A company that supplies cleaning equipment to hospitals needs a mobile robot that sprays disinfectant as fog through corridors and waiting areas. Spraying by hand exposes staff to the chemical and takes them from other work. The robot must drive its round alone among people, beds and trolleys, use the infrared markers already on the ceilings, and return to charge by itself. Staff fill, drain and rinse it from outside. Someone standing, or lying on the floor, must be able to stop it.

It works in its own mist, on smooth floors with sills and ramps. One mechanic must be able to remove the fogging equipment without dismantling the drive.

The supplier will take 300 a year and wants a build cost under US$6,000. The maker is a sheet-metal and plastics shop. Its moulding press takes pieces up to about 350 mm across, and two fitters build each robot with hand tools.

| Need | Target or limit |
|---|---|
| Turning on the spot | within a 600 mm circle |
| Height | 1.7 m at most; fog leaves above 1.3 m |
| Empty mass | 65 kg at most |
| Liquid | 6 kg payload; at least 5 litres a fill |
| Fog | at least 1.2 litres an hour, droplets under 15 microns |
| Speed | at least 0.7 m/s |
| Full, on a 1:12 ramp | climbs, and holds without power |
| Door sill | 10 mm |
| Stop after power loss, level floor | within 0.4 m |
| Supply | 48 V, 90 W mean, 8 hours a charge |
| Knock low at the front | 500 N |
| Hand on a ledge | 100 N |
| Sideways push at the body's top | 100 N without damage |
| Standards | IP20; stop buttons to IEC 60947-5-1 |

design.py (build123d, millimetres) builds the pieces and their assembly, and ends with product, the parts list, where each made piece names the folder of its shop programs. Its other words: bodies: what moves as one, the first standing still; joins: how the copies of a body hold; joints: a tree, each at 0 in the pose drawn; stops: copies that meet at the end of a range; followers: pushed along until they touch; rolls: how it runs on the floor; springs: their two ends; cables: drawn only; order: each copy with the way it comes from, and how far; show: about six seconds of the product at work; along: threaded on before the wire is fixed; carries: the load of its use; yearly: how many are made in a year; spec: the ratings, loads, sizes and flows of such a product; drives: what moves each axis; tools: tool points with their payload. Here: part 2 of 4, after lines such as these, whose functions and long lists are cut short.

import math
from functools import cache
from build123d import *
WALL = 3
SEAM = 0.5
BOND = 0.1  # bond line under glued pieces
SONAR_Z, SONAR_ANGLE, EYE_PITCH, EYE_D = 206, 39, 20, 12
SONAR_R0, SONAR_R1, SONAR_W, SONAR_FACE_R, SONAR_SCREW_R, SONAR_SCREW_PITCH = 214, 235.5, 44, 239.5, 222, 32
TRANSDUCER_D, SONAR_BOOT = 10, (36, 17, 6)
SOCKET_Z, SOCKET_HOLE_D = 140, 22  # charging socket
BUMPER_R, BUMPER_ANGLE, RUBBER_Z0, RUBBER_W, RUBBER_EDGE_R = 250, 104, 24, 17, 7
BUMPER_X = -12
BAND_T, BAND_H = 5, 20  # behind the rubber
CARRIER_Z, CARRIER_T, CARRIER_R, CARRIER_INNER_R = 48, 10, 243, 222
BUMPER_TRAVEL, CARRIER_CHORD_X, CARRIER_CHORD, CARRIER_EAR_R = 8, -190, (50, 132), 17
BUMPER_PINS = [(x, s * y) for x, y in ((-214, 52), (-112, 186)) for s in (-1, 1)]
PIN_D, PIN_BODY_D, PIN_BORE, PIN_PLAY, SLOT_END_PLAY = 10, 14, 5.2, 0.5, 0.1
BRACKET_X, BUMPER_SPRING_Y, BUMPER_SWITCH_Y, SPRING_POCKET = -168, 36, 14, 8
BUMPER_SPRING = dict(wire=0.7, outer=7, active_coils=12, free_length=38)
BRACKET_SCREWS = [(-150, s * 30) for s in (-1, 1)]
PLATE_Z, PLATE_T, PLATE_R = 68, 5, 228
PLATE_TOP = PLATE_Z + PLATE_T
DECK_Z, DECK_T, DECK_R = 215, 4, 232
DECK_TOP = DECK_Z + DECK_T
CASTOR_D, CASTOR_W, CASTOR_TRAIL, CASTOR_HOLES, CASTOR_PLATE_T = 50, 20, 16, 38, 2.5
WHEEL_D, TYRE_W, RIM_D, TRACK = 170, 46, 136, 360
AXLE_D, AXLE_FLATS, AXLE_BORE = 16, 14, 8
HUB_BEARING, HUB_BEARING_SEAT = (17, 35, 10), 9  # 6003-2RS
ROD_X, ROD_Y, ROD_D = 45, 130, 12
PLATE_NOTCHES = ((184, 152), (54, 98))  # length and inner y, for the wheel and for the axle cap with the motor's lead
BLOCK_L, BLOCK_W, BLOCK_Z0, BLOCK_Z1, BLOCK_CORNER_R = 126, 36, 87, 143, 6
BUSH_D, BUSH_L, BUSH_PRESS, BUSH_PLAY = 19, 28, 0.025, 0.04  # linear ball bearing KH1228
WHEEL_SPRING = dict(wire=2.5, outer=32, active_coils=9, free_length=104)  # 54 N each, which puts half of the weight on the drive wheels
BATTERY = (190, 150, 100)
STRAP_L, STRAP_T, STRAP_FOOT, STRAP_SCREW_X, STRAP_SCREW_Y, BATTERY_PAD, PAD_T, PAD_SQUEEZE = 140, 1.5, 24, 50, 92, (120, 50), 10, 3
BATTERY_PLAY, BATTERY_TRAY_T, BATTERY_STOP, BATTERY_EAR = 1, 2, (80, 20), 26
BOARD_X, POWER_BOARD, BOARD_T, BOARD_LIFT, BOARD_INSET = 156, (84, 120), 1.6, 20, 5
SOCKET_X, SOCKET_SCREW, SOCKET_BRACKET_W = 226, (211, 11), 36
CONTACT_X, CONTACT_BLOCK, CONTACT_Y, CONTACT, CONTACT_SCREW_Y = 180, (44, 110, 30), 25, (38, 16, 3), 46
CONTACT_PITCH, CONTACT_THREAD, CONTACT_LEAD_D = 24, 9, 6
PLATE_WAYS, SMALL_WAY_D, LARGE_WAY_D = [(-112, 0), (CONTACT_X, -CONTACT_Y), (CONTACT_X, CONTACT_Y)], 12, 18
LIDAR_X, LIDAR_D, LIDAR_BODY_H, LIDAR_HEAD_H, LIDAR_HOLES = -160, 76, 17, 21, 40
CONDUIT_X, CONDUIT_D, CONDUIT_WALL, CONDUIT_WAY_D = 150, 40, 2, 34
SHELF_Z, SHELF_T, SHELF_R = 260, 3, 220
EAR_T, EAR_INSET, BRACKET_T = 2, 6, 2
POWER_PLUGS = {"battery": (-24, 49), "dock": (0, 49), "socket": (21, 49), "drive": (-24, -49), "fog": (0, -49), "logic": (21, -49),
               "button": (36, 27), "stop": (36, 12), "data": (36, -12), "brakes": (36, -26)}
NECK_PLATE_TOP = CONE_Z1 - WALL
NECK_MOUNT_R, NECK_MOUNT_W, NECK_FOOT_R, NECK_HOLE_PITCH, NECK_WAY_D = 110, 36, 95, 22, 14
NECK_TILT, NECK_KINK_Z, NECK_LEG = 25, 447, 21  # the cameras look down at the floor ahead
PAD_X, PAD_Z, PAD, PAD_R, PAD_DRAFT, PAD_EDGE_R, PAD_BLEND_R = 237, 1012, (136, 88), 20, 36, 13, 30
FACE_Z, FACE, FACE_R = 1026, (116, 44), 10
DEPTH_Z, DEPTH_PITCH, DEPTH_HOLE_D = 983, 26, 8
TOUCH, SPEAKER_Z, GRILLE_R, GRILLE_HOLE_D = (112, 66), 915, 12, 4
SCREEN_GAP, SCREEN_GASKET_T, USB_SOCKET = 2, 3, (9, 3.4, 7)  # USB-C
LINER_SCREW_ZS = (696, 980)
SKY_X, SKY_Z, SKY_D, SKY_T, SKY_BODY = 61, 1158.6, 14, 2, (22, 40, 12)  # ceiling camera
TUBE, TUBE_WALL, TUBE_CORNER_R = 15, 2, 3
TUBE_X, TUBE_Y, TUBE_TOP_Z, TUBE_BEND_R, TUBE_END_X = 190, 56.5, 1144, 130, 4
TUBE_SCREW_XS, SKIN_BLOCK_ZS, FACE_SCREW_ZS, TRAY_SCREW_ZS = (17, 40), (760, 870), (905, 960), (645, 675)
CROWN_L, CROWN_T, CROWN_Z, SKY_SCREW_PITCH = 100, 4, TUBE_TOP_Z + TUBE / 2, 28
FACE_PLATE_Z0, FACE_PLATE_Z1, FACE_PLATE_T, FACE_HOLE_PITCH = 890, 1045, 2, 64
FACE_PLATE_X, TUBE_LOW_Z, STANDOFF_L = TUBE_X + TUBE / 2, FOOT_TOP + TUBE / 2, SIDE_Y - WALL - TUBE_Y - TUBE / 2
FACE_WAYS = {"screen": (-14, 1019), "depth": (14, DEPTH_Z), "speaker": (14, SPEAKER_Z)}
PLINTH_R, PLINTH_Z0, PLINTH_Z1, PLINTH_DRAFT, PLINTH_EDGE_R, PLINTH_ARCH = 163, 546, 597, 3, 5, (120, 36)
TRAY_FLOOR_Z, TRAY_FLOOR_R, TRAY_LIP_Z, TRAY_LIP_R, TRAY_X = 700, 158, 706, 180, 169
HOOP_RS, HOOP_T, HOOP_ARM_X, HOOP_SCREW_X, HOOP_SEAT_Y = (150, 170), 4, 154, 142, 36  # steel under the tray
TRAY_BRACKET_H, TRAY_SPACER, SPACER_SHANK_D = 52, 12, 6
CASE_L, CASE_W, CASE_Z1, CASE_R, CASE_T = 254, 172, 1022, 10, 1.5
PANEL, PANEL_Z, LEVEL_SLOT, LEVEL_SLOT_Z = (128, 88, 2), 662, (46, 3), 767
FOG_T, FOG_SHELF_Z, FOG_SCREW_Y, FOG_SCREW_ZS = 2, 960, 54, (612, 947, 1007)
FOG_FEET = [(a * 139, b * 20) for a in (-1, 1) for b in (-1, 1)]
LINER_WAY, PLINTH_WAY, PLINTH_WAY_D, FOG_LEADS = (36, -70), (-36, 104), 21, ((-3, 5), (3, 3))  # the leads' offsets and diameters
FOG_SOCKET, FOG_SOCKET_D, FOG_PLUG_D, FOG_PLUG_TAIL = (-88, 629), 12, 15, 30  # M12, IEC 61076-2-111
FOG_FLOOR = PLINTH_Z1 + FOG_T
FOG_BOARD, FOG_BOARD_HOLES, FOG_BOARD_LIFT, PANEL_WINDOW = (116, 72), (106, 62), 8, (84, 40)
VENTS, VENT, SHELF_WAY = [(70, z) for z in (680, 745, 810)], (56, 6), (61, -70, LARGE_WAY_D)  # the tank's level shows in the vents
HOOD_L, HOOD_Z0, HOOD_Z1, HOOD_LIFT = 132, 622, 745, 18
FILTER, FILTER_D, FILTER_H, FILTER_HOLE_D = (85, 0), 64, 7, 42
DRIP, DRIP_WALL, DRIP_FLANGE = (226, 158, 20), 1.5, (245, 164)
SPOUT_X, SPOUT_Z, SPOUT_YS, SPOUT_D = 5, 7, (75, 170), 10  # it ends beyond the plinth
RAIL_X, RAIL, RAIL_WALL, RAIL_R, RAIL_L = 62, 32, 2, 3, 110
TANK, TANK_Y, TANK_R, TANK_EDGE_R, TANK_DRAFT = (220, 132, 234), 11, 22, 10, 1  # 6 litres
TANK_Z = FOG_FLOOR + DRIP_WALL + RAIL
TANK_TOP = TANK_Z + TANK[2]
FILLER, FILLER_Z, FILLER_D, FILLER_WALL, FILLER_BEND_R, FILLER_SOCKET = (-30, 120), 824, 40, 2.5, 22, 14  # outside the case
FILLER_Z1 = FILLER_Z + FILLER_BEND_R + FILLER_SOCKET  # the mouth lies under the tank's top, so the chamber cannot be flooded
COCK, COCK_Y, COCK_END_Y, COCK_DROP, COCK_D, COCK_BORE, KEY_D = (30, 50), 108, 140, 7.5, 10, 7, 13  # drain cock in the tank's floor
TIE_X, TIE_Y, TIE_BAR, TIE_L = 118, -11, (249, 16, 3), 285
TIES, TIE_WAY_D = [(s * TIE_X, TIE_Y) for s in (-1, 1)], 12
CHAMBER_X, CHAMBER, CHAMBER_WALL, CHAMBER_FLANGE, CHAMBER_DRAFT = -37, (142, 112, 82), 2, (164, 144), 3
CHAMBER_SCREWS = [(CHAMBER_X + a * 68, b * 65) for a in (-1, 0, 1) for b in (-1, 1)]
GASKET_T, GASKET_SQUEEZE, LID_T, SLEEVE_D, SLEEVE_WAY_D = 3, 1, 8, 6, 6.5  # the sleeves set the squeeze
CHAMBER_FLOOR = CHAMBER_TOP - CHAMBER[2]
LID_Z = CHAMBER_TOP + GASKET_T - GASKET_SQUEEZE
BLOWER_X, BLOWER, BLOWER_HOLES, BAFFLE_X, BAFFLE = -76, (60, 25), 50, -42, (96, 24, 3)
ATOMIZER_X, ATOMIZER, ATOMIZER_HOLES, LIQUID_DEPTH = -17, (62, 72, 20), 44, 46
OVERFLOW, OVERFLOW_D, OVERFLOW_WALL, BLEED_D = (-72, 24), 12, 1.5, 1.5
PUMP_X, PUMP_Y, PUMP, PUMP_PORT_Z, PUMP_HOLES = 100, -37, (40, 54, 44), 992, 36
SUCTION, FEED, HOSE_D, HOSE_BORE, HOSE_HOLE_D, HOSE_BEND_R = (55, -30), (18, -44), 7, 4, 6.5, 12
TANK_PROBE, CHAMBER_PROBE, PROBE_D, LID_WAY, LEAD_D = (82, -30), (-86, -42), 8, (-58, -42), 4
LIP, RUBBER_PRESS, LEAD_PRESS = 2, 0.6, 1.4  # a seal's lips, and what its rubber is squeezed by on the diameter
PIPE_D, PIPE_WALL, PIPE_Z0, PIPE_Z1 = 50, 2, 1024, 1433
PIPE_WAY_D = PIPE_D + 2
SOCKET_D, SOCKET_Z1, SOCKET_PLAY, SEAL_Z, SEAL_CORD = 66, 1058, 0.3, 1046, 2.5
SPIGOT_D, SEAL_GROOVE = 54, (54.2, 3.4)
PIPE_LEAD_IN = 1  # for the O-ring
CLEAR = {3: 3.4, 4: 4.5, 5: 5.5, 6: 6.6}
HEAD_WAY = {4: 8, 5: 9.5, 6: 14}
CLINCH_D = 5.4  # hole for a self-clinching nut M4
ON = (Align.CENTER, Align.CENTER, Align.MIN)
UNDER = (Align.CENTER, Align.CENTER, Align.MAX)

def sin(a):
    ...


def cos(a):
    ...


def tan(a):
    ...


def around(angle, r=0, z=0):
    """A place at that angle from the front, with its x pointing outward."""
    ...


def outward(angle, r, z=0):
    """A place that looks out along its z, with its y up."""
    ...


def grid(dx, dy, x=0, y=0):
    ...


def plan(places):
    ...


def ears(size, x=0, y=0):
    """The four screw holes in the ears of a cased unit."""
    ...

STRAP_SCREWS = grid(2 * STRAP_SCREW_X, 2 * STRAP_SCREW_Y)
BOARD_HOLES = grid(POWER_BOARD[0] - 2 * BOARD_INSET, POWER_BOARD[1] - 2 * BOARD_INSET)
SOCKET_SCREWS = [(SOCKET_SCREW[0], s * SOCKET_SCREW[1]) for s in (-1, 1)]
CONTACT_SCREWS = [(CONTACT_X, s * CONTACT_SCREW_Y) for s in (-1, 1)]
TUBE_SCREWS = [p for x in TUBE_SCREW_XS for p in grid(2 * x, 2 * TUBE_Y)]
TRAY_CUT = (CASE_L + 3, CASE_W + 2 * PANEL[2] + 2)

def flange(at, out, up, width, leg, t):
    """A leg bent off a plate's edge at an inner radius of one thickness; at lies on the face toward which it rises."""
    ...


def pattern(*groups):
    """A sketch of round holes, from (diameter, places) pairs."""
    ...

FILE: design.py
WHEEL_SPRING_L = DECK_Z - BLOCK_Z1
BUMPER_SPRING_L = BRACKET_X - CARRIER_CHORD_X + SPRING_POCKET


def coil(spring, length):
    with BuildPart() as part:
        with BuildSketch():
            Circle(spring["outer"] / 2)
            Circle(spring["outer"] / 2 - spring["wire"], mode=Mode.SUBTRACT)
        extrude(amount=length)
    return part.part


@cache
def make_wheel_spring():
    return coil(WHEEL_SPRING, WHEEL_SPRING_L)


@cache
def make_bumper_spring():
    return coil(BUMPER_SPRING, BUMPER_SPRING_L)


@cache
def make_bumper_carrier():
    with BuildPart() as carrier:
        with BuildSketch():
            with Locations((BUMPER_X, 0)):
                Circle(CARRIER_R)
                Circle(CARRIER_INNER_R, mode=Mode.SUBTRACT)
                Polygon((0, 0), *plan([around(a, 400) for a in (BUMPER_ANGLE, 150, -150, -BUMPER_ANGLE)]), align=None, mode=Mode.SUBTRACT)
            with Locations((CARRIER_CHORD_X, 0)):  # lugs for the pins
                RectangleRounded(*CARRIER_CHORD, 6, align=(Align.MAX, Align.CENTER))
            with Locations(*[(x - BUMPER_TRAVEL / 2, y) for x, y in BUMPER_PINS[2:]]):
                Circle(CARRIER_EAR_R)
            with Locations(*[(x - BUMPER_TRAVEL / 2, y) for x, y in BUMPER_PINS]):
                SlotOverall(PIN_D + BUMPER_TRAVEL + SLOT_END_PLAY, PIN_D + 2 * PIN_PLAY, mode=Mode.SUBTRACT)
        extrude(amount=CARRIER_T)
        with Locations(*[Pos(CARRIER_CHORD_X, s * BUMPER_SPRING_Y, CARRIER_T / 2) * Rot(0, 90, 0) for s in (-1, 1)]):
            Cylinder(BUMPER_SPRING["outer"] / 2 + 0.25, SPRING_POCKET, align=UNDER, mode=Mode.SUBTRACT)
    return carrier.part


BAND_R = BUMPER_R - RUBBER_W - BAND_T / 2


@cache
def make_bumper_band():
    """Rolled flat bar, welded under the carrier; the rubber is pressed against it by a knock."""
    with BuildPart() as band:
        with BuildSketch(Plane.XZ.rotated((0, 0, 180 - BUMPER_ANGLE))):
            with Locations((BAND_R, 0)):
                Rectangle(BAND_T, BAND_H)
        revolve(axis=Axis.Z, revolution_arc=2 * BUMPER_ANGLE)
    return band.part


PIN_Z = CARRIER_Z - PIN_PLAY
BUMPER_Z = CARRIER_Z + CARRIER_T / 2


@cache
def make_bumper_pin():
    neck = CARRIER_T + 2 * PIN_PLAY
    with BuildPart() as pin:
        Cylinder(PIN_D / 2, neck, align=ON)
        with Locations((0, 0, neck)):
            Cylinder(PIN_BODY_D / 2, PLATE_Z - PIN_Z - neck, align=ON)
        chamfer(pin.edges().sort_by(Axis.Z)[0], 0.3)
        Cylinder(PIN_BORE / 2, PLATE_Z - PIN_Z, align=ON, mode=Mode.SUBTRACT)
    return pin.part


@cache
def make_bumper_bracket():
    t, width = BRACKET_T, 2 * BUMPER_SPRING_Y + 20
    with BuildPart() as bracket:
        with BuildSketch(Plane.XY.offset(PLATE_Z - t)):
            with Locations((BRACKET_X + 2 * t, 0)):
                Rectangle(24, width, align=(Align.MIN, Align.CENTER))
            add(pattern((CLEAR[4], BRACKET_SCREWS)), mode=Mode.SUBTRACT)
        extrude(amount=t)
        add(flange((BRACKET_X + 2 * t, 0, PLATE_Z - t), (-1, 0, 0), (0, 0, -1), width, 24, t))
        with BuildSketch(Plane.YZ.offset(BRACKET_X)):
            add(pattern((8.2, [(s * BUMPER_SWITCH_Y, BUMPER_Z) for s in (-1, 1)]), (4, [(s * BUMPER_SPRING_Y, BUMPER_Z) for s in (-1, 1)])))
        extrude(amount=t, mode=Mode.SUBTRACT)
    return bracket.part


STRAP_TOP = BATTERY_TRAY_T + BATTERY[2] + PAD_T - PAD_SQUEEZE


@cache
def make_battery_strap():
    """A tunnel over the battery."""
    t, y = STRAP_T, BATTERY[1] / 2 + BATTERY_PLAY
    with BuildPart() as strap:
        with BuildSketch(Plane.XY.offset(STRAP_TOP)):
            Rectangle(STRAP_L, 2 * (y - t))
        extrude(amount=t)
        for s in (-1, 1):
            add(flange((0, s * (y - t), STRAP_TOP), (0, s, 0), (0, 0, -1), STRAP_L, STRAP_TOP - 2 * t, t))
            add(flange((0, s * (y + t), 2 * t), (0, 0, -1), (0, s, 0), STRAP_L, STRAP_FOOT, t))
        with BuildSketch():
            add(pattern((CLEAR[5], STRAP_SCREWS)))
            with Locations(*[(0, s * (y + STRAP_FOOT)) for s in (-1, 1)]):  # for the motors' leads
                RectangleRounded(PLATE_NOTCHES[1][0], STRAP_FOOT, 4)
        extrude(amount=t, mode=Mode.SUBTRACT)
    return strap.part


@cache
def make_battery_pad():
    with BuildPart() as pad:
        with BuildSketch():
            RectangleRounded(*BATTERY_PAD, 8)
        extrude(amount=PAD_T)
    return pad.part


@cache
def make_socket_bracket():
    t = BRACKET_T
    with BuildPart() as bracket:
        with BuildSketch(Plane.XY.offset(PLATE_TOP)):
            with Locations((SOCKET_X - 2 * t, 0)):
                Rectangle(19, SOCKET_BRACKET_W, align=(Align.MAX, Align.CENTER))
            add(pattern((CLEAR[4], SOCKET_SCREWS)), mode=Mode.SUBTRACT)
        extrude(amount=t)
        add(flange((SOCKET_X - 2 * t, 0, PLATE_TOP + t), (1, 0, 0), (0, 0, 1), SOCKET_BRACKET_W, SOCKET_Z + 16 - PLATE_TOP - t, t))
        with Locations((SOCKET_X, 0, SOCKET_Z)):
            Cylinder(8.1, 3 * t, rotation=(0, 90, 0), mode=Mode.SUBTRACT)
    return bracket.part


@cache
def make_contact_block():
    with BuildPart() as block:
        with BuildSketch():
            RectangleRounded(*CONTACT_BLOCK[:2], BLOCK_CORNER_R)
            add(pattern((CLEAR[4], [(0, y) for _, y in CONTACT_SCREWS]), (CONTACT_LEAD_D, [(0, s * CONTACT_Y) for s in (-1, 1)])), mode=Mode.SUBTRACT)
        extrude(amount=CONTACT_BLOCK[2])
        with Locations(*grid(CONTACT_PITCH, 2 * CONTACT_Y)):
            Cylinder(1.5, CONTACT_THREAD, align=ON, mode=Mode.SUBTRACT)
    return block.part


@cache
def make_contact():
    with BuildPart() as strip:
        with BuildSketch():
            RectangleRounded(*CONTACT[:2], 3)
        extrude(amount=CONTACT[2])
        with Locations(*[(s * CONTACT_PITCH / 2, 0, CONTACT[2]) for s in (-1, 1)]):
            CounterSinkHole(CLEAR[3] / 2, 3.4, counter_sink_angle=90)
    return strip.part


def tube(d, wall, length):
    with BuildPart() as part:
        with BuildSketch():
            Circle(d / 2)
            Circle(d / 2 - wall, mode=Mode.SUBTRACT)
        extrude(amount=length)
    return part.part


@cache
def make_conduit():
    return tube(CONDUIT_D, CONDUIT_WALL, SHELF_Z - DECK_TOP)


def board(size, holes):
    with BuildPart() as part:
        with BuildSketch():
            Rectangle(*size)
            add(pattern((3.2, holes)), mode=Mode.SUBTRACT)
        extrude(amount=BOARD_T)
    return part.part


@cache
def make_power_board():
    return board(POWER_BOARD, BOARD_HOLES)


@cache
def make_fog_board():
    return board(FOG_BOARD, grid(*FOG_BOARD_HOLES))


def neck_seat(angle):
    """Where a neck camera sits on its mount."""
    r = NECK_MOUNT_R + BRACKET_T * (1 - cos(NECK_TILT)) + NECK_LEG * sin(NECK_TILT)
    return outward(angle, r, NECK_KINK_Z + BRACKET_T * sin(NECK_TILT) + NECK_LEG * cos(NECK_TILT)) * Rot(NECK_TILT, 0, 0)


@cache
def make_neck_mount():
    """A foot, an upright leg, and a kink that tilts the camera down."""
    t, x0 = BRACKET_T, NECK_FOOT_R - 7
    with BuildPart() as mount:
        with BuildSketch(Plane.XZ):
            with BuildLine():
                tips = []
                for w in (0, t):
                    foot = Line((x0, w), (NECK_MOUNT_R - 2 * t, w))
                    bend = JernArc(foot @ 1, foot % 1, 2 * t - w, 90)
                    leg = Line(bend @ 1, (NECK_MOUNT_R - w, NECK_KINK_Z - NECK_PLATE_TOP))
                    kink = JernArc(leg @ 1, leg % 1, t + w, -NECK_TILT)
                    tips.append(PolarLine(kink @ 1, NECK_LEG + NECK_WAY_D / 2 + 2 * t, 90 - NECK_TILT) @ 1)
                Line(*tips)
                Line((x0, 0), (x0, t))
            make_face()
        extrude(amount=NECK_MOUNT_W / 2, both=True)
        with Locations(*[(NECK_FOOT_R, s * NECK_HOLE_PITCH / 2, t) for s in (-1, 1)]):
            Hole(CLEAR[4] / 2, t)
        with BuildSketch(Plane(Pos(0, 0, -NECK_PLATE_TOP) * neck_seat(180))):
            add(pattern((CLEAR[3], beside(0, NECK_HOLE_PITCH)), (NECK_WAY_D, [(0, 0)])))
        extrude(amount=-t, mode=Mode.SUBTRACT)
    return mount.part


# ---------------------------------------------------------------- frame of the loop, all of it

@cache
def make_upright():
    with BuildPart() as upright:
        with BuildLine(Plane.XZ) as spine:
            FilletPolyline((TUBE_END_X, TUBE_LOW_Z), (TUBE_X, TUBE_LOW_Z), (TUBE_X, TUBE_TOP_Z), (TUBE_END_X, TUBE_TOP_Z), radius=TUBE_BEND_R)
        with BuildSketch(Plane.YZ.offset(TUBE_END_X)):
            with Locations((0, TUBE_LOW_Z)):
                RectangleRounded(TUBE, TUBE, TUBE_CORNER_R)
                RectangleRounded(TUBE - 2 * TUBE_WALL, TUBE - 2 * TUBE_WALL, TUBE_CORNER_R - TUBE_WALL, mode=Mode.SUBTRACT)
        sweep(path=spine.line)
        with Locations(*[(x, 0, TUBE_LOW_Z) for x in TUBE_SCREW_XS]):
            Cylinder(CLEAR[5] / 2, TUBE, mode=Mode.SUBTRACT)
            Cylinder(HEAD_WAY[5] / 2, TUBE, align=ON, mode=Mode.SUBTRACT)
        with Locations(*[(x, 0, TUBE_TOP_Z) for x in TUBE_SCREW_XS]):
            Cylinder(CLEAR[4] / 2, TUBE, mode=Mode.SUBTRACT)
            Cylinder(HEAD_WAY[4] / 2, TUBE, align=UNDER, mode=Mode.SUBTRACT)
        with Locations(*[(TUBE_X, 0, z) for z in LINER_SCREW_ZS]):
            Cylinder(CLEAR[4] / 2, TUBE, rotation=(90, 0, 0), mode=Mode.SUBTRACT)
        with Locations(*[(TUBE_X, 0, z) for z in SKIN_BLOCK_ZS]):  # M4 through both walls
            Cylinder(2, TUBE, rotation=(90, 0, 0), mode=Mode.SUBTRACT)
        with Locations(*[(TUBE_X, 0, z) for z in FACE_SCREW_ZS + TRAY_SCREW_ZS]):
            Cylinder(2, TUBE, rotation=(0, 90, 0), mode=Mode.SUBTRACT)
    return upright.part


SKY_SCREWS = [(SKY_X, s * SKY_SCREW_PITCH / 2) for s in (-1, 1)]


@cache
def make_crown_plate():
    """Ties the four uprights together, guides the pipe and carries the ceiling camera."""
    with BuildPart() as plate:
        with BuildSketch():
            RectangleRounded(CROWN_L, 2 * TUBE_Y + TUBE, 6)
            RectangleRounded(2 * SKY_X + SKY_BODY[0], SKY_BODY[1], 4)
            add(pattern((PIPE_WAY_D, [(0, 0)]), (4, TUBE_SCREWS), (3, SKY_SCREWS), (SKY_D - 2, [(SKY_X, 0)])), mode=Mode.SUBTRACT)
        extrude(amount=CROWN_T)
    return plate.part


def beside(z, pitch=FACE_HOLE_PITCH):
    return [(s * pitch / 2, z) for s in (-1, 1)]


@cache
def make_face_plate():
    """Carries the display and the depth camera in front, the touch screen and the speaker behind."""
    with BuildPart() as plate:
        with BuildSketch():
            with Locations((0, FACE_PLATE_Z0)):
                RectangleRounded(2 * TUBE_Y + TUBE, FACE_PLATE_Z1 - FACE_PLATE_Z0, 4, align=(Align.CENTER, Align.MIN))
            add(pattern((CLEAR[4], [p for z in FACE_SCREW_ZS for p in beside(z, 2 * TUBE_Y)]), (LARGE_WAY_D, FACE_WAYS.values()),
                        (CLEAR[3], [p for z in (FACE_Z, PAD_Z, DEPTH_Z, SPEAKER_Z) for p in beside(z)])), mode=Mode.SUBTRACT)
        extrude(amount=FACE_PLATE_T)
    return plate.part


TRAY_BRACKET_X, TRAY_BRACKET_Z = TUBE_X - TUBE / 2 - TRAY_SPACER, sum(TRAY_SCREW_ZS) / 2


@cache
def make_tray_bracket():
    """It stays on an upright, and turns the hoop's screws toward the loop's open side."""
    t, bend_y, zs = HOOP_T, HOOP_SEAT_Y + HOOP_T, [z - TRAY_BRACKET_Z for z in TRAY_SCREW_ZS]
    with BuildPart() as bracket:
        with Locations((TRAY_BRACKET_X, bend_y, 0)):
            Box(t, TUBE_Y + 10 - bend_y, TRAY_BRACKET_H, align=(Align.MAX, Align.MIN, Align.CENTER))
        add(flange((TRAY_BRACKET_X - t, bend_y, 0), (0, -1, 0), (-1, 0, 0), TRAY_BRACKET_H, TRAY_BRACKET_X - t - HOOP_SCREW_X + 10, t))
        with Locations(*[Pos(TRAY_BRACKET_X, TUBE_Y, z) * Rot(0, 90, 0) for z in zs]):
            Hole(SPACER_SHANK_D / 2, t)
        with Locations(*[Pos(HOOP_SCREW_X, HOOP_SEAT_Y, z) * Rot(-90, 0, 0) for z in zs]):  # M5
            Hole(2.5, t)
    return bracket.part


@cache
def make_tray_hoop():
    """Carries half of the tray from two brackets, by two screws at each."""
    t, z, bend_y, arm = HOOP_T, TRAY_FLOOR_Z - WALL - HOOP_T, HOOP_SEAT_Y + 2 * HOOP_T, HOOP_ARM_X - TRAY_CUT[0] / 2
    with BuildSketch() as window:
        Circle(HOOP_RS[0])
        with Locations((0, CASE_R - TRAY_CUT[1] / 2)):
            Rectangle(400, 200, align=(Align.CENTER, Align.MAX), mode=Mode.INTERSECT)
        RectangleRounded(*TRAY_CUT, CASE_R)
    with BuildPart() as hoop:
        with BuildSketch(Plane.XY.offset(z)):
            Circle(HOOP_RS[1])
            with Locations((0, -bend_y)):
                Rectangle(2 * HOOP_ARM_X, 200, align=(Align.CENTER, Align.MAX), mode=Mode.INTERSECT)
            add(window.sketch, mode=Mode.SUBTRACT)
        extrude(amount=t)
        for s in (-1, 1):
            add(flange((s * (HOOP_ARM_X - arm / 2), -bend_y, z), (0, 1, 0), (0, 0, -1), arm, z - TRAY_SCREW_ZS[0] + 10, t))
        with Locations(*[(s * HOOP_SCREW_X, -HOOP_SEAT_Y, at) for s in (-1, 1) for at in TRAY_SCREW_ZS]):
            Cylinder(CLEAR[5] / 2, 3 * t, rotation=(90, 0, 0), mode=Mode.SUBTRACT)
    return hoop.part


@cache
def make_sky_window():
    with BuildPart() as window:
        Cylinder(SKY_D / 2 - BOND, SKY_T, align=ON)
    return window.part


# ---------------------------------------------------------------- fog unit

INNER_L, INNER_W = CASE_L - 2 * CASE_T, CASE_W - 2 * CASE_T
BEND_X = INNER_L / 2 - 2 * FOG_T
FOG_LEG, FOG_FLANGE_W = 22, 2 * FOG_SCREW_Y + 28


def end_holes(d, *zs):
    with BuildPart() as drills:
        with Locations(*[(0, s * FOG_SCREW_Y, z) for s in (-1, 1) for z in zs]):
            Cylinder(d / 2, CASE_L + 2, rotation=(0, 90, 0))
    return drills.part


@cache
def make_fog_base():
    with BuildPart() as base:
        with BuildSketch(Plane.XY.offset(PLINTH_Z1)):
            RectangleRounded(2 * BEND_X, INNER_W - 1, 6)
            RectangleRounded(2 * FOG_FEET[-1][0] + 18, 2 * FOG_FEET[-1][1] + 18, 6)
            add(pattern((CLEAR[5], FOG_FEET), (CLINCH_D, TIES)), mode=Mode.SUBTRACT)
        extrude(amount=FOG_T)
        for x, y in grid(2 * BEND_X, 2 * FOG_SCREW_Y):
            add(flange((x, y, FOG_FLOOR), (x / BEND_X, 0, 0), (0, 0, 1), 28, FOG_LEG, FOG_T))
        add(end_holes(CLINCH_D, FOG_SCREW_ZS[0]), mode=Mode.SUBTRACT)
    return base.part


@cache
def make_fog_shelf():
    with BuildPart() as shelf:
        with BuildSketch(Plane.XY.offset(FOG_SHELF_Z)):
            RectangleRounded(2 * BEND_X, INNER_W - 1, 6)
            with Locations((CHAMBER_X, 0)):
                RectangleRounded(CHAMBER[0] + 1, CHAMBER[1] + 1, 16, mode=Mode.SUBTRACT)
            add(pattern((CLINCH_D, CHAMBER_SCREWS), (HOSE_D + 2, [SUCTION]), (SHELF_WAY[2], [SHELF_WAY]),
                        (CLEAR[3], [(PUMP_X, PUMP_Y + s * PUMP_HOLES / 2) for s in (-1, 1)])), mode=Mode.SUBTRACT)
        extrude(amount=FOG_T)
        for s in (-1, 1):
            add(flange((s * BEND_X, 0, FOG_SHELF_Z), (s, 0, 0), (0, 0, -1), FOG_FLANGE_W, FOG_LEG, FOG_T))
        add(end_holes(CLINCH_D, FOG_SCREW_ZS[1]), mode=Mode.SUBTRACT)
    return shelf.part


@cache
def make_fog_top():
    z = CASE_Z1 - FOG_T
    with BuildPart() as top:
        with BuildSketch(Plane.XY.offset(z)):
            RectangleRounded(INNER_L - SEAM, INNER_W - SEAM, CASE_R - CASE_T - SEAM / 2)
            with Locations(*[(s * (BEND_X + 5), 0) for s in (-1, 1)]):
                Rectangle(10, FOG_FLANGE_W + 2, mode=Mode.SUBTRACT)
            with Locations(*grid(2 * BEND_X + 6, FOG_FLANGE_W + 2.5)):  # bend reliefs
                SlotOverall(12, 2.5, mode=Mode.SUBTRACT)
            add(pattern((SOCKET_D + 1, [(0, 0)]), (FILTER_HOLE_D, [FILTER])), mode=Mode.SUBTRACT)
        extrude(amount=FOG_T)
        for s in (-1, 1):
            add(flange((s * BEND_X, 0, z), (s, 0, 0), (0, 0, -1), FOG_FLANGE_W, FOG_LEG, FOG_T))
        add(end_holes(CLINCH_D, FOG_SCREW_ZS[2]), mode=Mode.SUBTRACT)
    return top.part


@cache
def fog_cover():
    with BuildPart() as cover:
        with BuildSketch(Plane.XY.offset(FOG_FLOOR + SEAM)):
            RectangleRounded(CASE_L, CASE_W, CASE_R)
            RectangleRounded(INNER_L, INNER_W, CASE_R - CASE_T, mode=Mode.SUBTRACT)
        extrude(amount=CASE_Z1 - FOG_FLOOR - SEAM)
        split(bisect_by=Plane.XZ.offset(SEAM / 2))
        add(end_holes(CLEAR[4], *FOG_SCREW_ZS), mode=Mode.SUBTRACT)
    return cover.part


@cache
def make_panel_cover():
    with BuildPart() as cover:
        add(fog_cover())
        with BuildSketch(Plane.XZ.offset(CASE_W / 2)):
            with Locations((0, LEVEL_SLOT_Z)):
                SlotOverall(*LEVEL_SLOT)
            with Locations((0, PANEL_Z)):  # behind the panel
                RectangleRounded(*PANEL_WINDOW, 4)
            add(pattern((4.2, grid(*FOG_BOARD_HOLES, 0, PANEL_Z))))
        extrude(amount=-CASE_T, mode=Mode.SUBTRACT)
    return cover.part


@cache
def make_vent_cover():
    with BuildPart() as cover:
        add(fog_cover())
        with BuildSketch(Plane.XZ.offset(CASE_W / 2)):
            with Locations(*[(-x, z) for x, z in VENTS]):
                SlotOverall(*VENT, rotation=90)
            with Locations((-FILLER[0], (FILLER_Z - FILLER_D / 2 + FILLER_Z1) / 2)):  # it passes over the filler neck
                RectangleRounded(FILLER_D + 10, FILLER_Z1 - FILLER_Z + FILLER_D / 2 + 6, 4)
            with Locations((-(COCK[0] + SPOUT_X + 6) / 2, FOG_FLOOR)):  # and over the drain cock and the spout
                RectangleRounded(COCK[0] - SPOUT_X + 26, 2 * (TANK_Z + 18 - FOG_FLOOR), 4)
            add(pattern((FOG_SOCKET_D + 0.2, [(-FOG_SOCKET[0], FOG_SOCKET[1])])))
        extrude(amount=-CASE_T, mode=Mode.SUBTRACT)
    return cover.part


@cache
def make_panel():
    """Smoked acrylic: dark until the lamps behind it light."""
    with BuildPart() as panel:
        with BuildSketch():
            RectangleRounded(*PANEL[:2], 3)
        extrude(amount=PANEL[2])
    return panel.part


HOOD_Y = FOG_BOARD_LIFT + BOARD_T + HOOD_LIFT - CASE_W / 2


@cache
def make_board_hood():
    """A wall between the fog board and the tank, and a roof over it"""
    t = CASE_T
    with BuildPart() as hood:
        with Locations((0, HOOD_Y, HOOD_Z0)):
            Box(HOOD_L, t, HOOD_Z1 - 2 * t - HOOD_Z0, align=(Align.CENTER, Align.MIN, Align.MIN))
        add(flange((0, HOOD_Y, HOOD_Z1 - 2 * t), (0, 0, 1), (0, -1, 0), HOOD_L, HOOD_Y + INNER_W / 2 - SEAM, t))
        with BuildSketch(Plane.XZ.offset(-HOOD_Y)):
            add(pattern((CLEAR[3], grid(*FOG_BOARD_HOLES, 0, PANEL_Z))))
        extrude(amount=-t, mode=Mode.SUBTRACT)
    return hood.part


def tub(length, width, corner, depth, draft, edge):
    """A drafted tub that hangs from z = 0."""
    with BuildPart() as body:
        with BuildSketch():
            RectangleRounded(length, width, corner)
        extrude(amount=-depth, taper=draft)
        fillet(body.faces().sort_by(Axis.Z)[0].edges(), edge)
    return body.part


@cache
def drip_body(w):
    grow = 5 * tan(5) - w
    return tub(DRIP[0] + 2 * grow, DRIP[1] + 2 * grow, 24 + grow, DRIP[2] + 5 - w, 5, 5 - w).moved(Pos(0, 0, DRIP[2] + 5))


@cache
def make_drip_tray():
    with BuildPart() as tray:
        add(drip_body(0))
        with BuildSketch(Plane.XY.offset(DRIP[2])):
            Rectangle(*DRIP_FLANGE)
            add(pattern((CLEAR[4], TIES)), mode=Mode.SUBTRACT)
        extrude(amount=-DRIP_WALL)
        add(drip_body(DRIP_WALL), mode=Mode.SUBTRACT)
        split(bisect_by=Plane.XY.offset(DRIP[2]), keep=Keep.BOTTOM)
        with Locations(Pos(SPOUT_X, DRIP[1] / 2, SPOUT_Z) * Rot(-90, 0, 0)):
            Hole(SPOUT_D / 2, 10)
    return tray.part


@cache
def make_drip_spout():
    """Leads whatever the drip tray catches out of the robot"""
    return tube(SPOUT_D, DRIP_WALL, SPOUT_YS[1] - SPOUT_YS[0])


@cache
def make_tank_rail():
    """Lifts the tank out of the drip tray"""
    with BuildPart() as rail:
        with BuildSketch():
            RectangleRounded(RAIL, RAIL, RAIL_R)
            RectangleRounded(RAIL - 2 * RAIL_WALL, RAIL - 2 * RAIL_WALL, RAIL_R - RAIL_WALL, mode=Mode.SUBTRACT)
        extrude(amount=RAIL_L)
    return rail.part


@cache
def chamber_body(w):
    return tub(CHAMBER[0] - 2 * w, CHAMBER[1] - 2 * w, 16 - w, CHAMBER[2] + CHAMBER_WALL - w, CHAMBER_DRAFT, 8 - w)


def off_chamber(places):
    return [(p[0] - CHAMBER_X, p[1]) for p in places]


ATOMIZER_SCREWS = [(ATOMIZER_X, s * ATOMIZER_HOLES / 2) for s in (-1, 1)]


@cache
def make_chamber():
    with BuildPart() as chamber:
        add(chamber_body(0))
        Box(*CHAMBER_FLANGE, CHAMBER_WALL, align=UNDER)
        add(chamber_body(CHAMBER_WALL), mode=Mode.SUBTRACT)
        with BuildSketch():
            add(pattern((SLEEVE_WAY_D, off_chamber(CHAMBER_SCREWS)), (CLEAR[4], off_chamber(ATOMIZER_SCREWS)), (OVERFLOW_D, off_chamber([OVERFLOW]))))
        extrude(amount=-CHAMBER[2] - CHAMBER_WALL, mode=Mode.SUBTRACT)
    return chamber.part


@cache
def make_gasket():
    with BuildPart() as gasket:
        with BuildSketch():
            RectangleRounded(*CHAMBER_FLANGE, 4)
            RectangleRounded(CHAMBER[0] - 2, CHAMBER[1] - 2, 15, mode=Mode.SUBTRACT)
            add(pattern((SLEEVE_WAY_D, off_chamber(CHAMBER_SCREWS))), mode=Mode.SUBTRACT)
        extrude(amount=GASKET_T)
    return gasket.part


@cache
def make_chamber_lid():
    with BuildPart() as lid:
        with BuildSketch():
            with Locations((CHAMBER_X, 0)):
                RectangleRounded(*CHAMBER_FLANGE, 4)
            add(pattern((SLEEVE_WAY_D, CHAMBER_SCREWS), (SPIGOT_D + 0.2, [(0, 0)]), (BLOWER[0] - 8, [(BLOWER_X, 0)]), (4, grid(BLOWER_HOLES, BLOWER_HOLES, BLOWER_X)),
                        (HOSE_HOLE_D, [FEED]), (SMALL_WAY_D, [CHAMBER_PROBE, LID_WAY])), mode=Mode.SUBTRACT)
        extrude(amount=LID_T)
    return lid.part


@cache
def make_baffle():
    with BuildPart() as baffle:
        with BuildSketch():
            Rectangle(*BAFFLE[:2], align=(Align.CENTER, Align.MAX))
            fillet(vertices().group_by(Axis.Y)[0], 6)
        extrude(amount=BAFFLE[2])
    return baffle.part


OVERFLOW_Z = TANK_TOP - 8
BLEED_Z = CHAMBER_FLOOR + BLEED_D - OVERFLOW_Z


@cache
def make_overflow():
    """Its lip sets the depth. The bleed hole passes a fifth of the pump's flow, and empties the chamber into the tank when the pump stops"""
    with BuildPart() as pipe:
        add(tube(OVERFLOW_D, OVERFLOW_WALL, CHAMBER_FLOOR + LIQUID_DEPTH - OVERFLOW_Z))
        with Locations(Pos(OVERFLOW_D / 2, 0, BLEED_Z) * Rot(0, 90, 0)):
            Hole(BLEED_D / 2, OVERFLOW_D / 2)
    return pipe.part


FILLER_HOLE, COCK_HOLE = Pos(FILLER[0], TANK[1] / 2, FILLER_Z - TANK_Z) * Rot(-90, 0, 0), Pos(COCK[0], COCK[1] - TANK_Y, 0) * Rot(180, 0, 0)
TANK_HOLES = [*[(Pos(x, y - TANK_Y, TANK[2]), d) for (x, y), d in ((OVERFLOW, LARGE_WAY_D), (SUCTION, HOSE_HOLE_D), (TANK_PROBE, SMALL_WAY_D))],
              (FILLER_HOLE, FILLER_D), (COCK_HOLE, COCK_D)]

@cache
def tank_body(w):
    half = TANK[2] / 2 - w
    with BuildPart() as body:
        with BuildSketch(Plane.XY.offset(TANK[2] / 2)) as waist:
            RectangleRounded(TANK[0] - 2 * w, TANK[1] - 2 * w, TANK_R - w)
        extrude(amount=half, taper=TANK_DRAFT)
        extrude(waist.sketch, amount=-half, taper=TANK_DRAFT)
        faces = body.faces().filter_by(Plane.XY).sort_by(Axis.Z)
        fillet(faces[0].edges() + faces[-1].edges(), TANK_EDGE_R - w)
    return body.part


@cache
def make_tank():
    with BuildPart() as tank:
        add(tank_body(0))
        add(tank_body(WALL), mode=Mode.SUBTRACT)
        for place, d in TANK_HOLES:
            with Locations(place):
                Hole(d / 2, 2 * WALL)
    return tank.part


@cache
def make_tie_bar():
    with BuildPart() as bar:
        with BuildSketch():
            RectangleRounded(*TIE_BAR[:2], 3)
            add(pattern((CLEAR[4], [(s * TIE_X, 0) for s in (-1, 1)])), mode=Mode.SUBTRACT)
        extrude(amount=TIE_BAR[2])
    return bar.part


@cache
def make_pipe_socket():
    height, bore = SOCKET_Z1 - LID_Z, PIPE_D + SOCKET_PLAY
    with BuildPart() as socket:
        Cylinder(SPIGOT_D / 2, LID_T, align=ON)
        with Locations((0, 0, LID_T)):
            Cylinder(SOCKET_D / 2, height - LID_T, align=ON)
        chamfer(socket.edges().sort_by(Axis.Z)[-1], 2)
        chamfer(socket.edges().sort_by(Axis.Z)[0], 0.5)
        Cylinder(PIPE_D / 2 - PIPE_WALL, height, align=ON, mode=Mode.SUBTRACT)
        with Locations((0, 0, height)):
            CounterSinkHole(bore / 2, bore / 2 + 1, SOCKET_Z1 - PIPE_Z0, 90)
        with Locations((0, 0, SEAL_Z - LID_Z)):  # O-ring groove
            Cylinder(SEAL_GROOVE[0] / 2, SEAL_GROOVE[1], mode=Mode.SUBTRACT)
    return socket.part


@cache
def make_fog_pipe():
    with BuildPart() as pipe:
        add(tube(PIPE_D, PIPE_WALL, PIPE_Z1 - PIPE_Z0))
        chamfer(pipe.edges().group_by(Axis.Z)[0].sort_by(SortBy.RADIUS)[-1], PIPE_LEAD_IN)
    return pipe.part


# ---------------------------------------------------------------- bought parts

THREAD_PITCH = {3: 0.5, 4: 0.7, 8: 1, 12: 1, 16: 1, 22: 1}


@cache
def make_screw(name):
    kind, size = name.split()
    d, length = map(int, size[1:].split("x"))
    key = {3: 2.5, 4: 3, 5: 4, 6: 5}[d] if kind == "ISO4762" else {3: 2, 4: 2.5, 5: 3, 6: 3 if kind == "ISO4026" else 4}[d]
    with BuildPart() as screw:
        Cylinder(d / 2, length, align=UNDER)
        chamfer(screw.edges().sort_by(Axis.Z)[0], 0.12 * d)
        top = 0
        if kind == "ISO4762":
            top = d
            Cylinder({3: 5.5, 4: 7, 5: 8.5, 6: 10}[d] / 2, top, align=ON)
            chamfer(screw.edges().sort_by(Axis.Z)[-1], 0.08 * d)
        elif kind == "ISO7380":
            top = 0.55 * d
            with BuildSketch(Plane.XZ):
                with BuildLine():
                    dome = RadiusArc((0.95 * d, 0.08 * d), (0.4 * d, top), -1.1 * d)
                    Polyline(dome @ 1, (0, top), (0, 0), (0.95 * d, 0), dome @ 0)
                make_face()
            revolve(axis=Axis.Z)
        elif kind == "ISO10642":
            Cone(d / 2, 1.12 * d, 0.62 * d, align=UNDER)
        if kind != "ROD":
            with BuildSketch(Plane.XY.offset(top)):
                RegularPolygon(key / 2, 6, major_radius=False)
            extrude(amount=-(0.55 if kind == "ISO4762" else 0.38) * d, mode=Mode.SUBTRACT)
    return screw.part


@cache
def make_nut(d, flats, height):
    with BuildPart() as nut:
        with BuildSketch():
            RegularPolygon(flats / 2, 6, major_radius=False)
            Circle(d / 2, mode=Mode.SUBTRACT)
        extrude(amount=height)
    return nut.part


@cache
def make_lock_nut():
    with BuildPart() as nut:
        add(make_nut(4, 7, 3.2))
        add(make_ring(4, 6.6, 1.8, 3.2))
    return nut.part


@cache
def make_clinch_nut():
    with BuildPart() as nut:
        add(make_ring(4, 7.9, 2))
        add(make_ring(4, CLINCH_D, 0.9, -0.9))
    return nut.part


@cache
def make_stud(d, length):
    with BuildPart() as stud:
        Cylinder(d / 2, length, align=ON)
        chamfer(stud.edges().sort_by(Axis.Z)[-1], 0.12 * d)
    return stud.part


@cache
def make_ring(bore, outer, height, z=0):
    """Washers, spacers, inserts and bearing rings."""
    with BuildPart() as ring:
        with BuildSketch(Plane.XY.offset(z)):
            Circle(outer / 2)
            Circle(bore / 2, mode=Mode.SUBTRACT)
        extrude(amount=height)
    return ring.part


@cache
def make_standoff(d, flats, length, male=True):
    with BuildPart() as standoff:
        with BuildSketch():
            RegularPolygon(flats / 2, 6, major_radius=False)
        extrude(amount=length)
        if male:
            Cylinder(d / 2, d + 2, align=UNDER)
        else:
            Cylinder(d / 2, 3 * d, align=ON, mode=Mode.SUBTRACT)
        with Locations((0, 0, length)):
            Cylinder(d / 2, 3 * d, align=UNDER, mode=Mode.SUBTRACT)
    return standoff.part


@cache
def make_bush():
    with BuildPart() as bush:
        Cylinder((BUSH_D + BUSH_PRESS) / 2, BUSH_L, align=UNDER)
        chamfer(bush.edges().filter_by(GeomType.CIRCLE), 0.5)
        Cylinder((ROD_D + BUSH_PLAY) / 2, BUSH_L, align=UNDER, mode=Mode.SUBTRACT)
    return bush.part


@cache
def make_tray_spacer():
    with BuildPart() as spacer:
        add(make_ring(4.2, 8, TRAY_SPACER))
        add(make_ring(4.2, SPACER_SHANK_D + 0.1, HOOP_T, -HOOP_T))
    return spacer.part


# Hub motor, axis along z, the axle pointing to +z
STATOR_D, STACK, MAGNET_T, RIM_T, COVER_T, SLOTS, POLES = 114, 26, 3, 7, 3, 27, 30
BRAKE_D, LINING, BRAKE_GAP = 65, (45, 76, 2.5), 0.2  # the brake is drawn released
AXLE_SHOULDER = TRACK / 2 - ROD_Y - BLOCK_W / 2
AXLE_END = AXLE_SHOULDER + BLOCK_W + 4


@cache
def make_hub_stator():
    with BuildPart() as stator:
        with BuildSketch():
            Circle(STATOR_D / 2)
            with PolarLocations(STATOR_D / 2 - 7, SLOTS):
                Rectangle(18, 4, mode=Mode.SUBTRACT)
            Circle(STATOR_D / 2 - 24, mode=Mode.SUBTRACT)
        extrude(amount=STACK / 2, both=True)
        Cylinder(STATOR_D / 2 - 24, 4)
        Cylinder(11, 2 * HUB_BEARING_SEAT)
        Cylinder(HUB_BEARING[0] / 2, 2 * (HUB_BEARING_SEAT + HUB_BEARING[2]))
        Cylinder(HUB_BEARING[0] / 2, AXLE_SHOULDER, align=ON)
        with Locations((0, 0, AXLE_SHOULDER)):
            Cylinder(11, 6, align=UNDER)
        with BuildSketch(Plane.XY.offset(AXLE_SHOULDER)):
            Circle(AXLE_D / 2)
            Rectangle(AXLE_D, AXLE_FLATS, mode=Mode.INTERSECT)
        extrude(amount=AXLE_END - AXLE_SHOULDER)
        with Locations((0, 0, 4)):
            Cylinder(AXLE_BORE / 2, AXLE_END, align=ON, mode=Mode.SUBTRACT)
    return stator.part


@cache
def make_hub_winding():
    with BuildPart() as coils:
        with BuildSketch():
            Circle(STATOR_D / 2 - 4)
            Circle(STATOR_D / 2 - 17, mode=Mode.SUBTRACT)
        extrude(amount=4)
        fillet(coils.edges().group_by(Axis.Z)[-1], 3)
    return coils.part


@cache
def make_hub_encoder():
    return make_ring(2 * 11, 60, BOARD_T)


@cache
def make_hub_brake():
    """Magnet body and armature on the stator. Without current its springs press the armature on the lining in the rotor's cover."""
    face = TYRE_W / 2 - COVER_T - LINING[2] - BRAKE_GAP
    with BuildPart() as brake:
        add(make_ring(2 * 11, BRAKE_D, HUB_BEARING_SEAT - 2.5, 2))
        add(make_ring(LINING[0], BRAKE_D, face - 2, 2))
        add(make_ring(*LINING[:2], 3, face - 3))
    return brake.part


@cache
def make_hub_rotor():
    inside, seat = TYRE_W / 2 - COVER_T, HUB_BEARING_SEAT
    with BuildPart() as rotor:
        Cylinder(RIM_D / 2, TYRE_W)
        Cylinder(RIM_D / 2 - RIM_T, 2 * inside, mode=Mode.SUBTRACT)
        with BuildSketch():
            with PolarLocations(RIM_D / 2 - RIM_T - MAGNET_T / 2 + 0.2, POLES):
                Rectangle(MAGNET_T + 0.4, 10.5)
        extrude(amount=STACK / 2, both=True)
        with Locations((0, 0, seat), Pos(0, 0, -seat) * Rot(180, 0, 0)):
            Cylinder(HUB_BEARING[1] / 2 + 4, inside - seat, align=ON)
        Cylinder(HUB_BEARING[1] / 2, 2 * (seat + HUB_BEARING[2]), mode=Mode.SUBTRACT)
        Cylinder(HUB_BEARING[1] / 2 - 3, 2 * inside, mode=Mode.SUBTRACT)
        Cylinder(HUB_BEARING[0] / 2 + 0.3, TYRE_W, align=ON, mode=Mode.SUBTRACT)
    return rotor.part


@cache
def make_tyre():
    with BuildPart() as tyre:
        Cylinder(WHEEL_D / 2, TYRE_W)
        fillet(tyre.edges().filter_by(GeomType.CIRCLE), 10)
        Cylinder(RIM_D / 2, TYRE_W, mode=Mode.SUBTRACT)
    return tyre.part


# Plate castor, its swivel axis along z, the floor at z = 0
RACE_Z, RACE_D = 60, 34


@cache
def make_castor_plate():
    with BuildPart() as plate:
        with BuildSketch(Plane.XY.offset(PLATE_Z)):
            RectangleRounded(CASTOR_HOLES + 14, CASTOR_HOLES + 14, 5)
            add(pattern((CLEAR[5], grid(CASTOR_HOLES, CASTOR_HOLES))), mode=Mode.SUBTRACT)
        extrude(amount=-CASTOR_PLATE_T)
        with Locations((0, 0, RACE_Z)):
            Cylinder(RACE_D / 2, PLATE_Z - RACE_Z, align=ON)
            Cylinder(4, 4.2, align=UNDER)
        with Locations((0, 0, RACE_Z - 4.2)):
            Cylinder(9, 2, align=UNDER)
    return plate.part


@cache
def make_castor_fork():
    r, top = CASTOR_D / 2, RACE_Z - 0.1
    with BuildPart() as fork:
        with BuildSketch(Plane.XZ):
            Polygon((-12, top), (-12, top - 8), (CASTOR_TRAIL - 6, r - 5), (CASTOR_TRAIL + 7, r - 5), (CASTOR_TRAIL + 7, r + 6), (12, top), align=None)
        extrude(amount=CASTOR_W / 2 + 2.5, both=True)
        Box(100, CASTOR_W + 0.6, 2 * (top - 4), mode=Mode.SUBTRACT)
        with Locations((0, 0, top)):
            Cylinder(RACE_D / 2 + 1, 4, align=UNDER)
            Cylinder(4.05, 4, align=UNDER, mode=Mode.SUBTRACT)
        with Locations((CASTOR_TRAIL, 0, r)):
            Cylinder(3, CASTOR_W + 8, rotation=(90, 0, 0))
    return fork.part


@cache
def make_castor_wheel():
    with BuildPart() as wheel:
        Cylinder(CASTOR_D / 2, CASTOR_W)
        fillet(wheel.edges().filter_by(GeomType.CIRCLE), 4)
        Cylinder(3.05, CASTOR_W, mode=Mode.SUBTRACT)
    return wheel.part


@cache
def make_bumper_rubber():
    with BuildPart() as rubber:
        with BuildSketch(Plane.XZ.rotated((0, 0, 180 - BUMPER_ANGLE))):
            with Locations((BUMPER_R, RUBBER_Z0)):
                Rectangle(RUBBER_W, CARRIER_Z - RUBBER_Z0, align=(Align.MAX, Align.MIN))
            fillet(vertices().group_by(Axis.X)[-1], RUBBER_EDGE_R)
        revolve(axis=Axis.Z, revolution_arc=2 * BUMPER_ANGLE)
    return rubber.part


@cache
def make_bumper_switch():
    with BuildPart() as switch:
        Cylinder(6, 18, align=UNDER)
        Cylinder(4, 12, align=ON)
        Cylinder(2.05, 32, mode=Mode.SUBTRACT)
    return switch.part


@cache
def make_switch_plunger():
    with BuildPart() as plunger:
        with Locations((0, 0, -6)):
            Cylinder(2, 6 + BRACKET_X + BRACKET_T - CARRIER_CHORD_X, align=ON)
        fillet(plunger.edges().sort_by(Axis.Z)[-1], 1)
    return plunger.part


BATTERY_PLUG = (BATTERY[0] / 2 + 8, POWER_PLUGS["battery"][1], 76)


@cache
def make_battery():
    with BuildPart() as pack:
        Box(*BATTERY, align=ON)
        fillet(pack.edges(), 4)
        with Locations(BATTERY_PLUG):
            Box(10, 18, 12, align=(Align.MAX, Align.CENTER, Align.CENTER))
    return pack.part


@cache
def make_cased_unit(size, fins):
    """A cased electronic unit on four ears, its plugs along the middle of its top"""
    length, width, height = size
    with BuildPart() as unit:
        with BuildSketch():
            RectangleRounded(length, width, 3)
            add(pattern((CLEAR[4], ears(size))), mode=Mode.SUBTRACT)
        extrude(amount=EAR_T)
        Box(length, width - 4 * EAR_INSET, height, align=ON)
        if fins:
            with Locations(*[(0, s * (width / 2 - 2 * EAR_INSET - 4 - 6 * k), height) for s in (-1, 1) for k in range(fins)]):
                Box(length, 4, 10, align=UNDER, mode=Mode.SUBTRACT)
    return unit.part


@cache
def make_sonar():
    with BuildPart() as sonar:
        with Locations(((SONAR_R0 + SONAR_R1) / 2 - SONAR_SCREW_R, 0, 0)):
            Box(SONAR_R1 - SONAR_R0, SONAR_W, 2 * (DECK_Z - SONAR_Z), align=UNDER)
        with BuildSketch(Plane.YZ):
            add(pattern((TRANSDUCER_D, beside(SONAR_Z - DECK_Z, EYE_PITCH))))
        extrude(amount=SONAR_FACE_R - SONAR_SCREW_R)
        with Locations(*[(0, s * SONAR_SCREW_PITCH / 2) for s in (-1, 1)]):
            Cylinder(1.5, 8, align=UNDER, mode=Mode.SUBTRACT)
    return sonar.part


@cache
def make_lidar_base():
    with BuildPart() as base:
        Cylinder(LIDAR_D / 2, LIDAR_BODY_H, align=ON)
        Cylinder(10, LIDAR_BODY_H + 10, align=ON)
        with Locations(*grid(LIDAR_HOLES, LIDAR_HOLES)):
            Cylinder(1.5, 8, align=ON, mode=Mode.SUBTRACT)
    return base.part


@cache
def make_lidar_head():
    with BuildPart() as head:
        Cylinder(LIDAR_D / 2 - 2, LIDAR_HEAD_H, align=ON)
        fillet(head.edges().sort_by(Axis.Z)[-1], 4)
        Cylinder(10.05, 9.6, align=ON, mode=Mode.SUBTRACT)
        with Locations(*[(-LIDAR_D / 2, s * 11, 8) for s in (-1, 1)]):
            Cylinder(5, 14, rotation=(0, 90, 0), mode=Mode.SUBTRACT)
    return head.part


@cache
def make_power_button():
    with BuildPart() as button:
        Cylinder(9, 2, align=ON)
        Cylinder(6, 5, align=ON)
        Cylinder(8, 9, align=UNDER)
        Cylinder(6.5, 22, align=UNDER)
    return button.part


@cache
def make_stop_button():
    with BuildPart() as button:
        Cylinder(15, 6, align=ON)
        Cylinder(9, 14, align=ON)
        with Locations((0, 0, 14)):
            Cylinder(19, 9, align=ON)
        fillet(button.edges().sort_by(Axis.Z)[-1], 6)
        Cylinder(11, 14, align=UNDER)
        Cylinder(10, 34, align=UNDER)
    return button.part


@cache
def make_charging_socket():
    with BuildPart() as socket:
        Cylinder(9.5, 2, align=ON)
        Cylinder(8, 13, align=ON)
        Cylinder(8, 9, align=UNDER)
        Cylinder(6, 14, align=UNDER)
        with Locations((0, 0, 3)):
            Cylinder(6, 10, align=ON, mode=Mode.SUBTRACT)
    return socket.part


@cache
def make_plug(spigot, depth, head, height):
    with BuildPart() as plug:
        Cylinder(head / 2, height, align=ON)
        fillet(plug.edges().sort_by(Axis.Z)[-1], 2)
        Cylinder(spigot / 2, depth, align=UNDER)
        chamfer(plug.edges().sort_by(Axis.Z)[0], 1)
    return plug.part


@cache
def make_filler_plug():
    with BuildPart() as plug:
        add(make_plug(FILLER_D + RUBBER_PRESS, 8, FILLER_D + 8, 4))
        with BuildSketch():  # a tab to peel it out by
            with Locations((0, FILLER_D / 2 + 8)):
                RectangleRounded(20, 36, 8)
        extrude(amount=2)
    return plug.part


@cache
def make_filler_neck():
    """An elbow whose spigot is welded into the tank's wall; the origin is the middle of its mouth"""
    r, spigot = FILLER_D / 2, FILLER[1] - FILLER_BEND_R - TANK_Y - TANK[1] / 2 + 2 * WALL
    with BuildPart() as neck:
        with BuildSketch(Plane.XY.offset(-FILLER_SOCKET)):
            Circle(r)
            Circle(r - FILLER_WALL, mode=Mode.SUBTRACT)
        revolve(axis=Axis((0, -FILLER_BEND_R, -FILLER_SOCKET), (-1, 0, 0)), revolution_arc=90)
        extrude(neck.faces().filter_by(Plane.XZ)[0], amount=spigot)
        add(make_ring(FILLER_D - 2 * FILLER_WALL, FILLER_D + 2 * FILLER_WALL, FILLER_SOCKET, -FILLER_SOCKET))
        CounterSinkHole(r, r + 1, FILLER_SOCKET - FILLER_WALL, 90)
    return neck.part


@cache
def make_drain_cock():
    """The origin is the middle of its key; its spigot ends flush with the inside of the tank's floor"""
    back, ahead = COCK[1] - COCK_Y, COCK_END_Y - COCK_Y
    with BuildPart() as cock:
        Cylinder(KEY_D / 2 + 3, 20)
        with Locations((0, back, 0)):
            Cylinder(COCK_D / 2, ahead - back, rotation=(-90, 0, 0), align=ON)
            Box(COCK_D + 2, COCK_D + 2, COCK_D + 0.4)
            Cylinder(COCK_D / 2, COCK_DROP + WALL, align=ON)
        with Locations((0, back, 0)):
            Cylinder(COCK_BORE / 2, ahead - back, rotation=(-90, 0, 0), align=ON, mode=Mode.SUBTRACT)
        with Locations((0, back, -COCK_BORE / 2 - 0.2)):
            Cylinder(COCK_BORE / 2 + 0.2, 20, align=ON, mode=Mode.SUBTRACT)
        with Locations((0, 0, -8)):
            Cylinder(KEY_D / 2 + 0.01, 18, align=ON, mode=Mode.SUBTRACT)
    return cock.part


@cache
def make_cock_key():  # drawn shut
    with BuildPart() as key:
        with Locations((0, 0, -8)):
            Cylinder(KEY_D / 2, 20, align=ON)
        with BuildSketch(Plane.XY.offset(12)):
            SlotOverall(26, 5)
        extrude(amount=10)
        Cylinder(COCK_BORE / 2, KEY_D, rotation=(0, 90, 0), mode=Mode.SUBTRACT)
    return key.part


@cache
def make_air_filter():
    """The fan draws all of its air through it."""
    with BuildPart() as cap:
        add(make_plug(FILTER_HOLE_D + RUBBER_PRESS, 6, FILTER_D, FILTER_H))
        Cylinder(FILTER_HOLE_D / 2 - 4, 6, align=UNDER, mode=Mode.SUBTRACT)
    return cap.part


@cache
def make_fog_socket():
    with BuildPart() as socket:
        Cylinder(FOG_PLUG_D / 2 + 0.5, 3, align=ON)
        Cylinder(FOG_SOCKET_D / 2, 12, align=ON)
        Cylinder(FOG_SOCKET_D / 2, 9, align=UNDER)
        with Locations((0, 0, 12)):
            Cylinder(FOG_SOCKET_D / 2 - 1.5, 7, align=UNDER, mode=Mode.SUBTRACT)
    return socket.part


FOG_PLUG_L = PLINTH_WAY[1] - CASE_W / 2


@cache
def make_fog_plug():
    with BuildPart() as plug:
        with Locations((0, 0, 3)):
            Cylinder(FOG_PLUG_D / 2, FOG_PLUG_L + 5, align=ON)
        with Locations((0, 0, FOG_PLUG_L)):
            Cylinder(FOG_PLUG_D / 2 - 1.5, FOG_PLUG_TAIL, rotation=(0, 90, 0), align=ON)
        Cylinder(FOG_SOCKET_D / 2, 12.5, align=ON, mode=Mode.SUBTRACT)
    return plug.part


@cache
def make_plinth_seal():
    with BuildPart() as seal:
        add(make_wall_seal(PLINTH_WAY_D, 0, WALL, LEAD_PRESS))
        extrude(pattern(*[(d, [(0, y)]) for y, d in FOG_LEADS]), amount=2 * (WALL + LIP), both=True, mode=Mode.SUBTRACT)
    return seal.part


@cache
def make_module(size, pitch, socket, lenses=(), lens_d=7, glass=None):
    """A camera, screen or speaker that looks along z and is screwed on from behind, M3; its socket is in its back."""
    with BuildPart() as module:
        with BuildSketch():
            RectangleRounded(*size[:2], min(size[1] / 4, 8))
        extrude(amount=size[2])
        if lenses:
            with Locations(*[(x, 0, size[2]) for x in lenses]):
                Cylinder(lens_d / 2, 2, align=ON)
        if glass:
            with BuildSketch(Plane.XY.offset(size[2])):
                RectangleRounded(*glass, FACE_R)
            extrude(amount=SCREEN_GAP + WALL - SEAM)
        with Locations(*beside(0, pitch)):
            Cylinder(1.5, 8, align=ON, mode=Mode.SUBTRACT)
        with Locations(socket):
            Box(*USB_SOCKET, align=ON, mode=Mode.SUBTRACT)
    return module.part


def socket_of(way, z):
    """The place of a module's socket, over its way in the face plate."""
    return FACE_WAYS[way][0], FACE_WAYS[way][1] - z


MODULE_DEPTH = PAD_X - WALL - SCREEN_GAP - FACE_PLATE_X - FACE_PLATE_T
NECK_CAMERA, DISPLAY, DEPTH_CAMERA = (NECK_MOUNT_W, 16, 22), (112, 42, MODULE_DEPTH), (80, 16, MODULE_DEPTH)
TOUCH_SCREEN, TOUCH_GLASS, SPEAKER = (118, 70, MODULE_DEPTH), (TOUCH[0] - 2 * SCREEN_GAP, TOUCH[1] - 2 * SCREEN_GAP), (76, 40, 22)


@cache
def make_sky_camera():
    with BuildPart() as camera:
        Box(*SKY_BODY, align=UNDER)
        Cylinder(5.5, CROWN_T + 1, align=ON)
        with Locations(*[(0, y) for _, y in SKY_SCREWS]):
            Hole(CLEAR[3] / 2)
    return camera.part


@cache
def make_atomizer():
    with BuildPart() as module:
        with BuildSketch():
            RectangleRounded(*ATOMIZER[:2], 10)
        extrude(amount=ATOMIZER[2])
        with Locations((0, 0, ATOMIZER[2])):
            with PolarLocations(16, 3):
                Cylinder(12.5, 4, align=UNDER, mode=Mode.SUBTRACT)
        with Locations(*[(0, y) for _, y in ATOMIZER_SCREWS]):
            Cylinder(2, 9, align=ON, mode=Mode.SUBTRACT)
    return module.part


@cache
def make_blower():
    with BuildPart() as frame:
        with BuildSketch():
            RectangleRounded(BLOWER[0], BLOWER[0], 4)
            add(pattern((BLOWER[0] - 4, [(0, 0)]), (CLEAR[4], grid(BLOWER_HOLES, BLOWER_HOLES))), mode=Mode.SUBTRACT)
        extrude(amount=BLOWER[1])
        Cylinder(13, 4, align=ON)
        Cylinder(4, BLOWER[1] - 6, align=ON)
        Box(BLOWER[0], 3, 3, align=ON)
        Box(3, BLOWER[0], 3, align=ON)
    return frame.part


@cache
def make_impeller():
    with BuildPart() as impeller:
        with Locations((0, 0, 4.5)):
            Cylinder(13, BLOWER[1] - 6, align=ON)
        with Locations(*[Rot(0, 0, k * 360 / 7) * Pos(19, 0, 14) * Rot(40, 0, 0) for k in range(7)]):
            Box(15, 15, 1)
        Cylinder(4.05, BLOWER[1] - 5.9, align=ON, mode=Mode.SUBTRACT)
    return impeller.part


BARB_X = PUMP_X - PUMP[0] / 2


@cache
def make_pump():
    z, ports = PUMP_PORT_Z - FOG_SHELF_Z - FOG_T, [p[1] - PUMP_Y for p in (SUCTION, FEED)]
    with BuildPart() as pump:
        Box(*PUMP, align=ON)
        fillet(pump.edges().filter_by(Axis.X).group_by(Axis.Z)[-1], 10)
        with Locations(*[Pos(-PUMP[0] / 2, y, z) * Rot(0, -90, 0) for y in ports]):
            Cylinder(HOSE_BORE / 2 + 0.2, 10, align=ON)
            Cylinder(HOSE_BORE / 2 - 0.6, 20, mode=Mode.SUBTRACT)
        with Locations((10 - PUMP[0] / 2, sum(ports) / 2, z)):
            Box(4, 18, 4, mode=Mode.SUBTRACT)
        with Locations(*[(0, s * PUMP_HOLES / 2) for s in (-1, 1)]):
            Cylinder(1.5, 8, align=ON, mode=Mode.SUBTRACT)
    return pump.part


@cache
def make_hose(x, z):
    """From a barb of the pump, down at x to z"""
    with BuildPart() as hose:
        with BuildLine(Plane.XZ) as spine:
            FilletPolyline((BARB_X - 1, PUMP_PORT_Z), (x, PUMP_PORT_Z), (x, z), radius=HOSE_BEND_R)
        with BuildSketch(Plane.YZ.offset(BARB_X - 1)):
            with Locations((0, PUMP_PORT_Z)):
                Circle(HOSE_D / 2)
                Circle(HOSE_BORE / 2, mode=Mode.SUBTRACT)
        sweep(path=spine.line)
    return hose.part


@cache
def make_probe(length):
    with BuildPart() as probe:
        with BuildSketch():
            RegularPolygon(6.5, 6, major_radius=False)
        extrude(amount=10)
        Cylinder(PROBE_D / 2, 14, align=UNDER)
        Cylinder(3, length, align=UNDER)
        chamfer(probe.edges().sort_by(Axis.Z)[0], 1)
    return probe.part
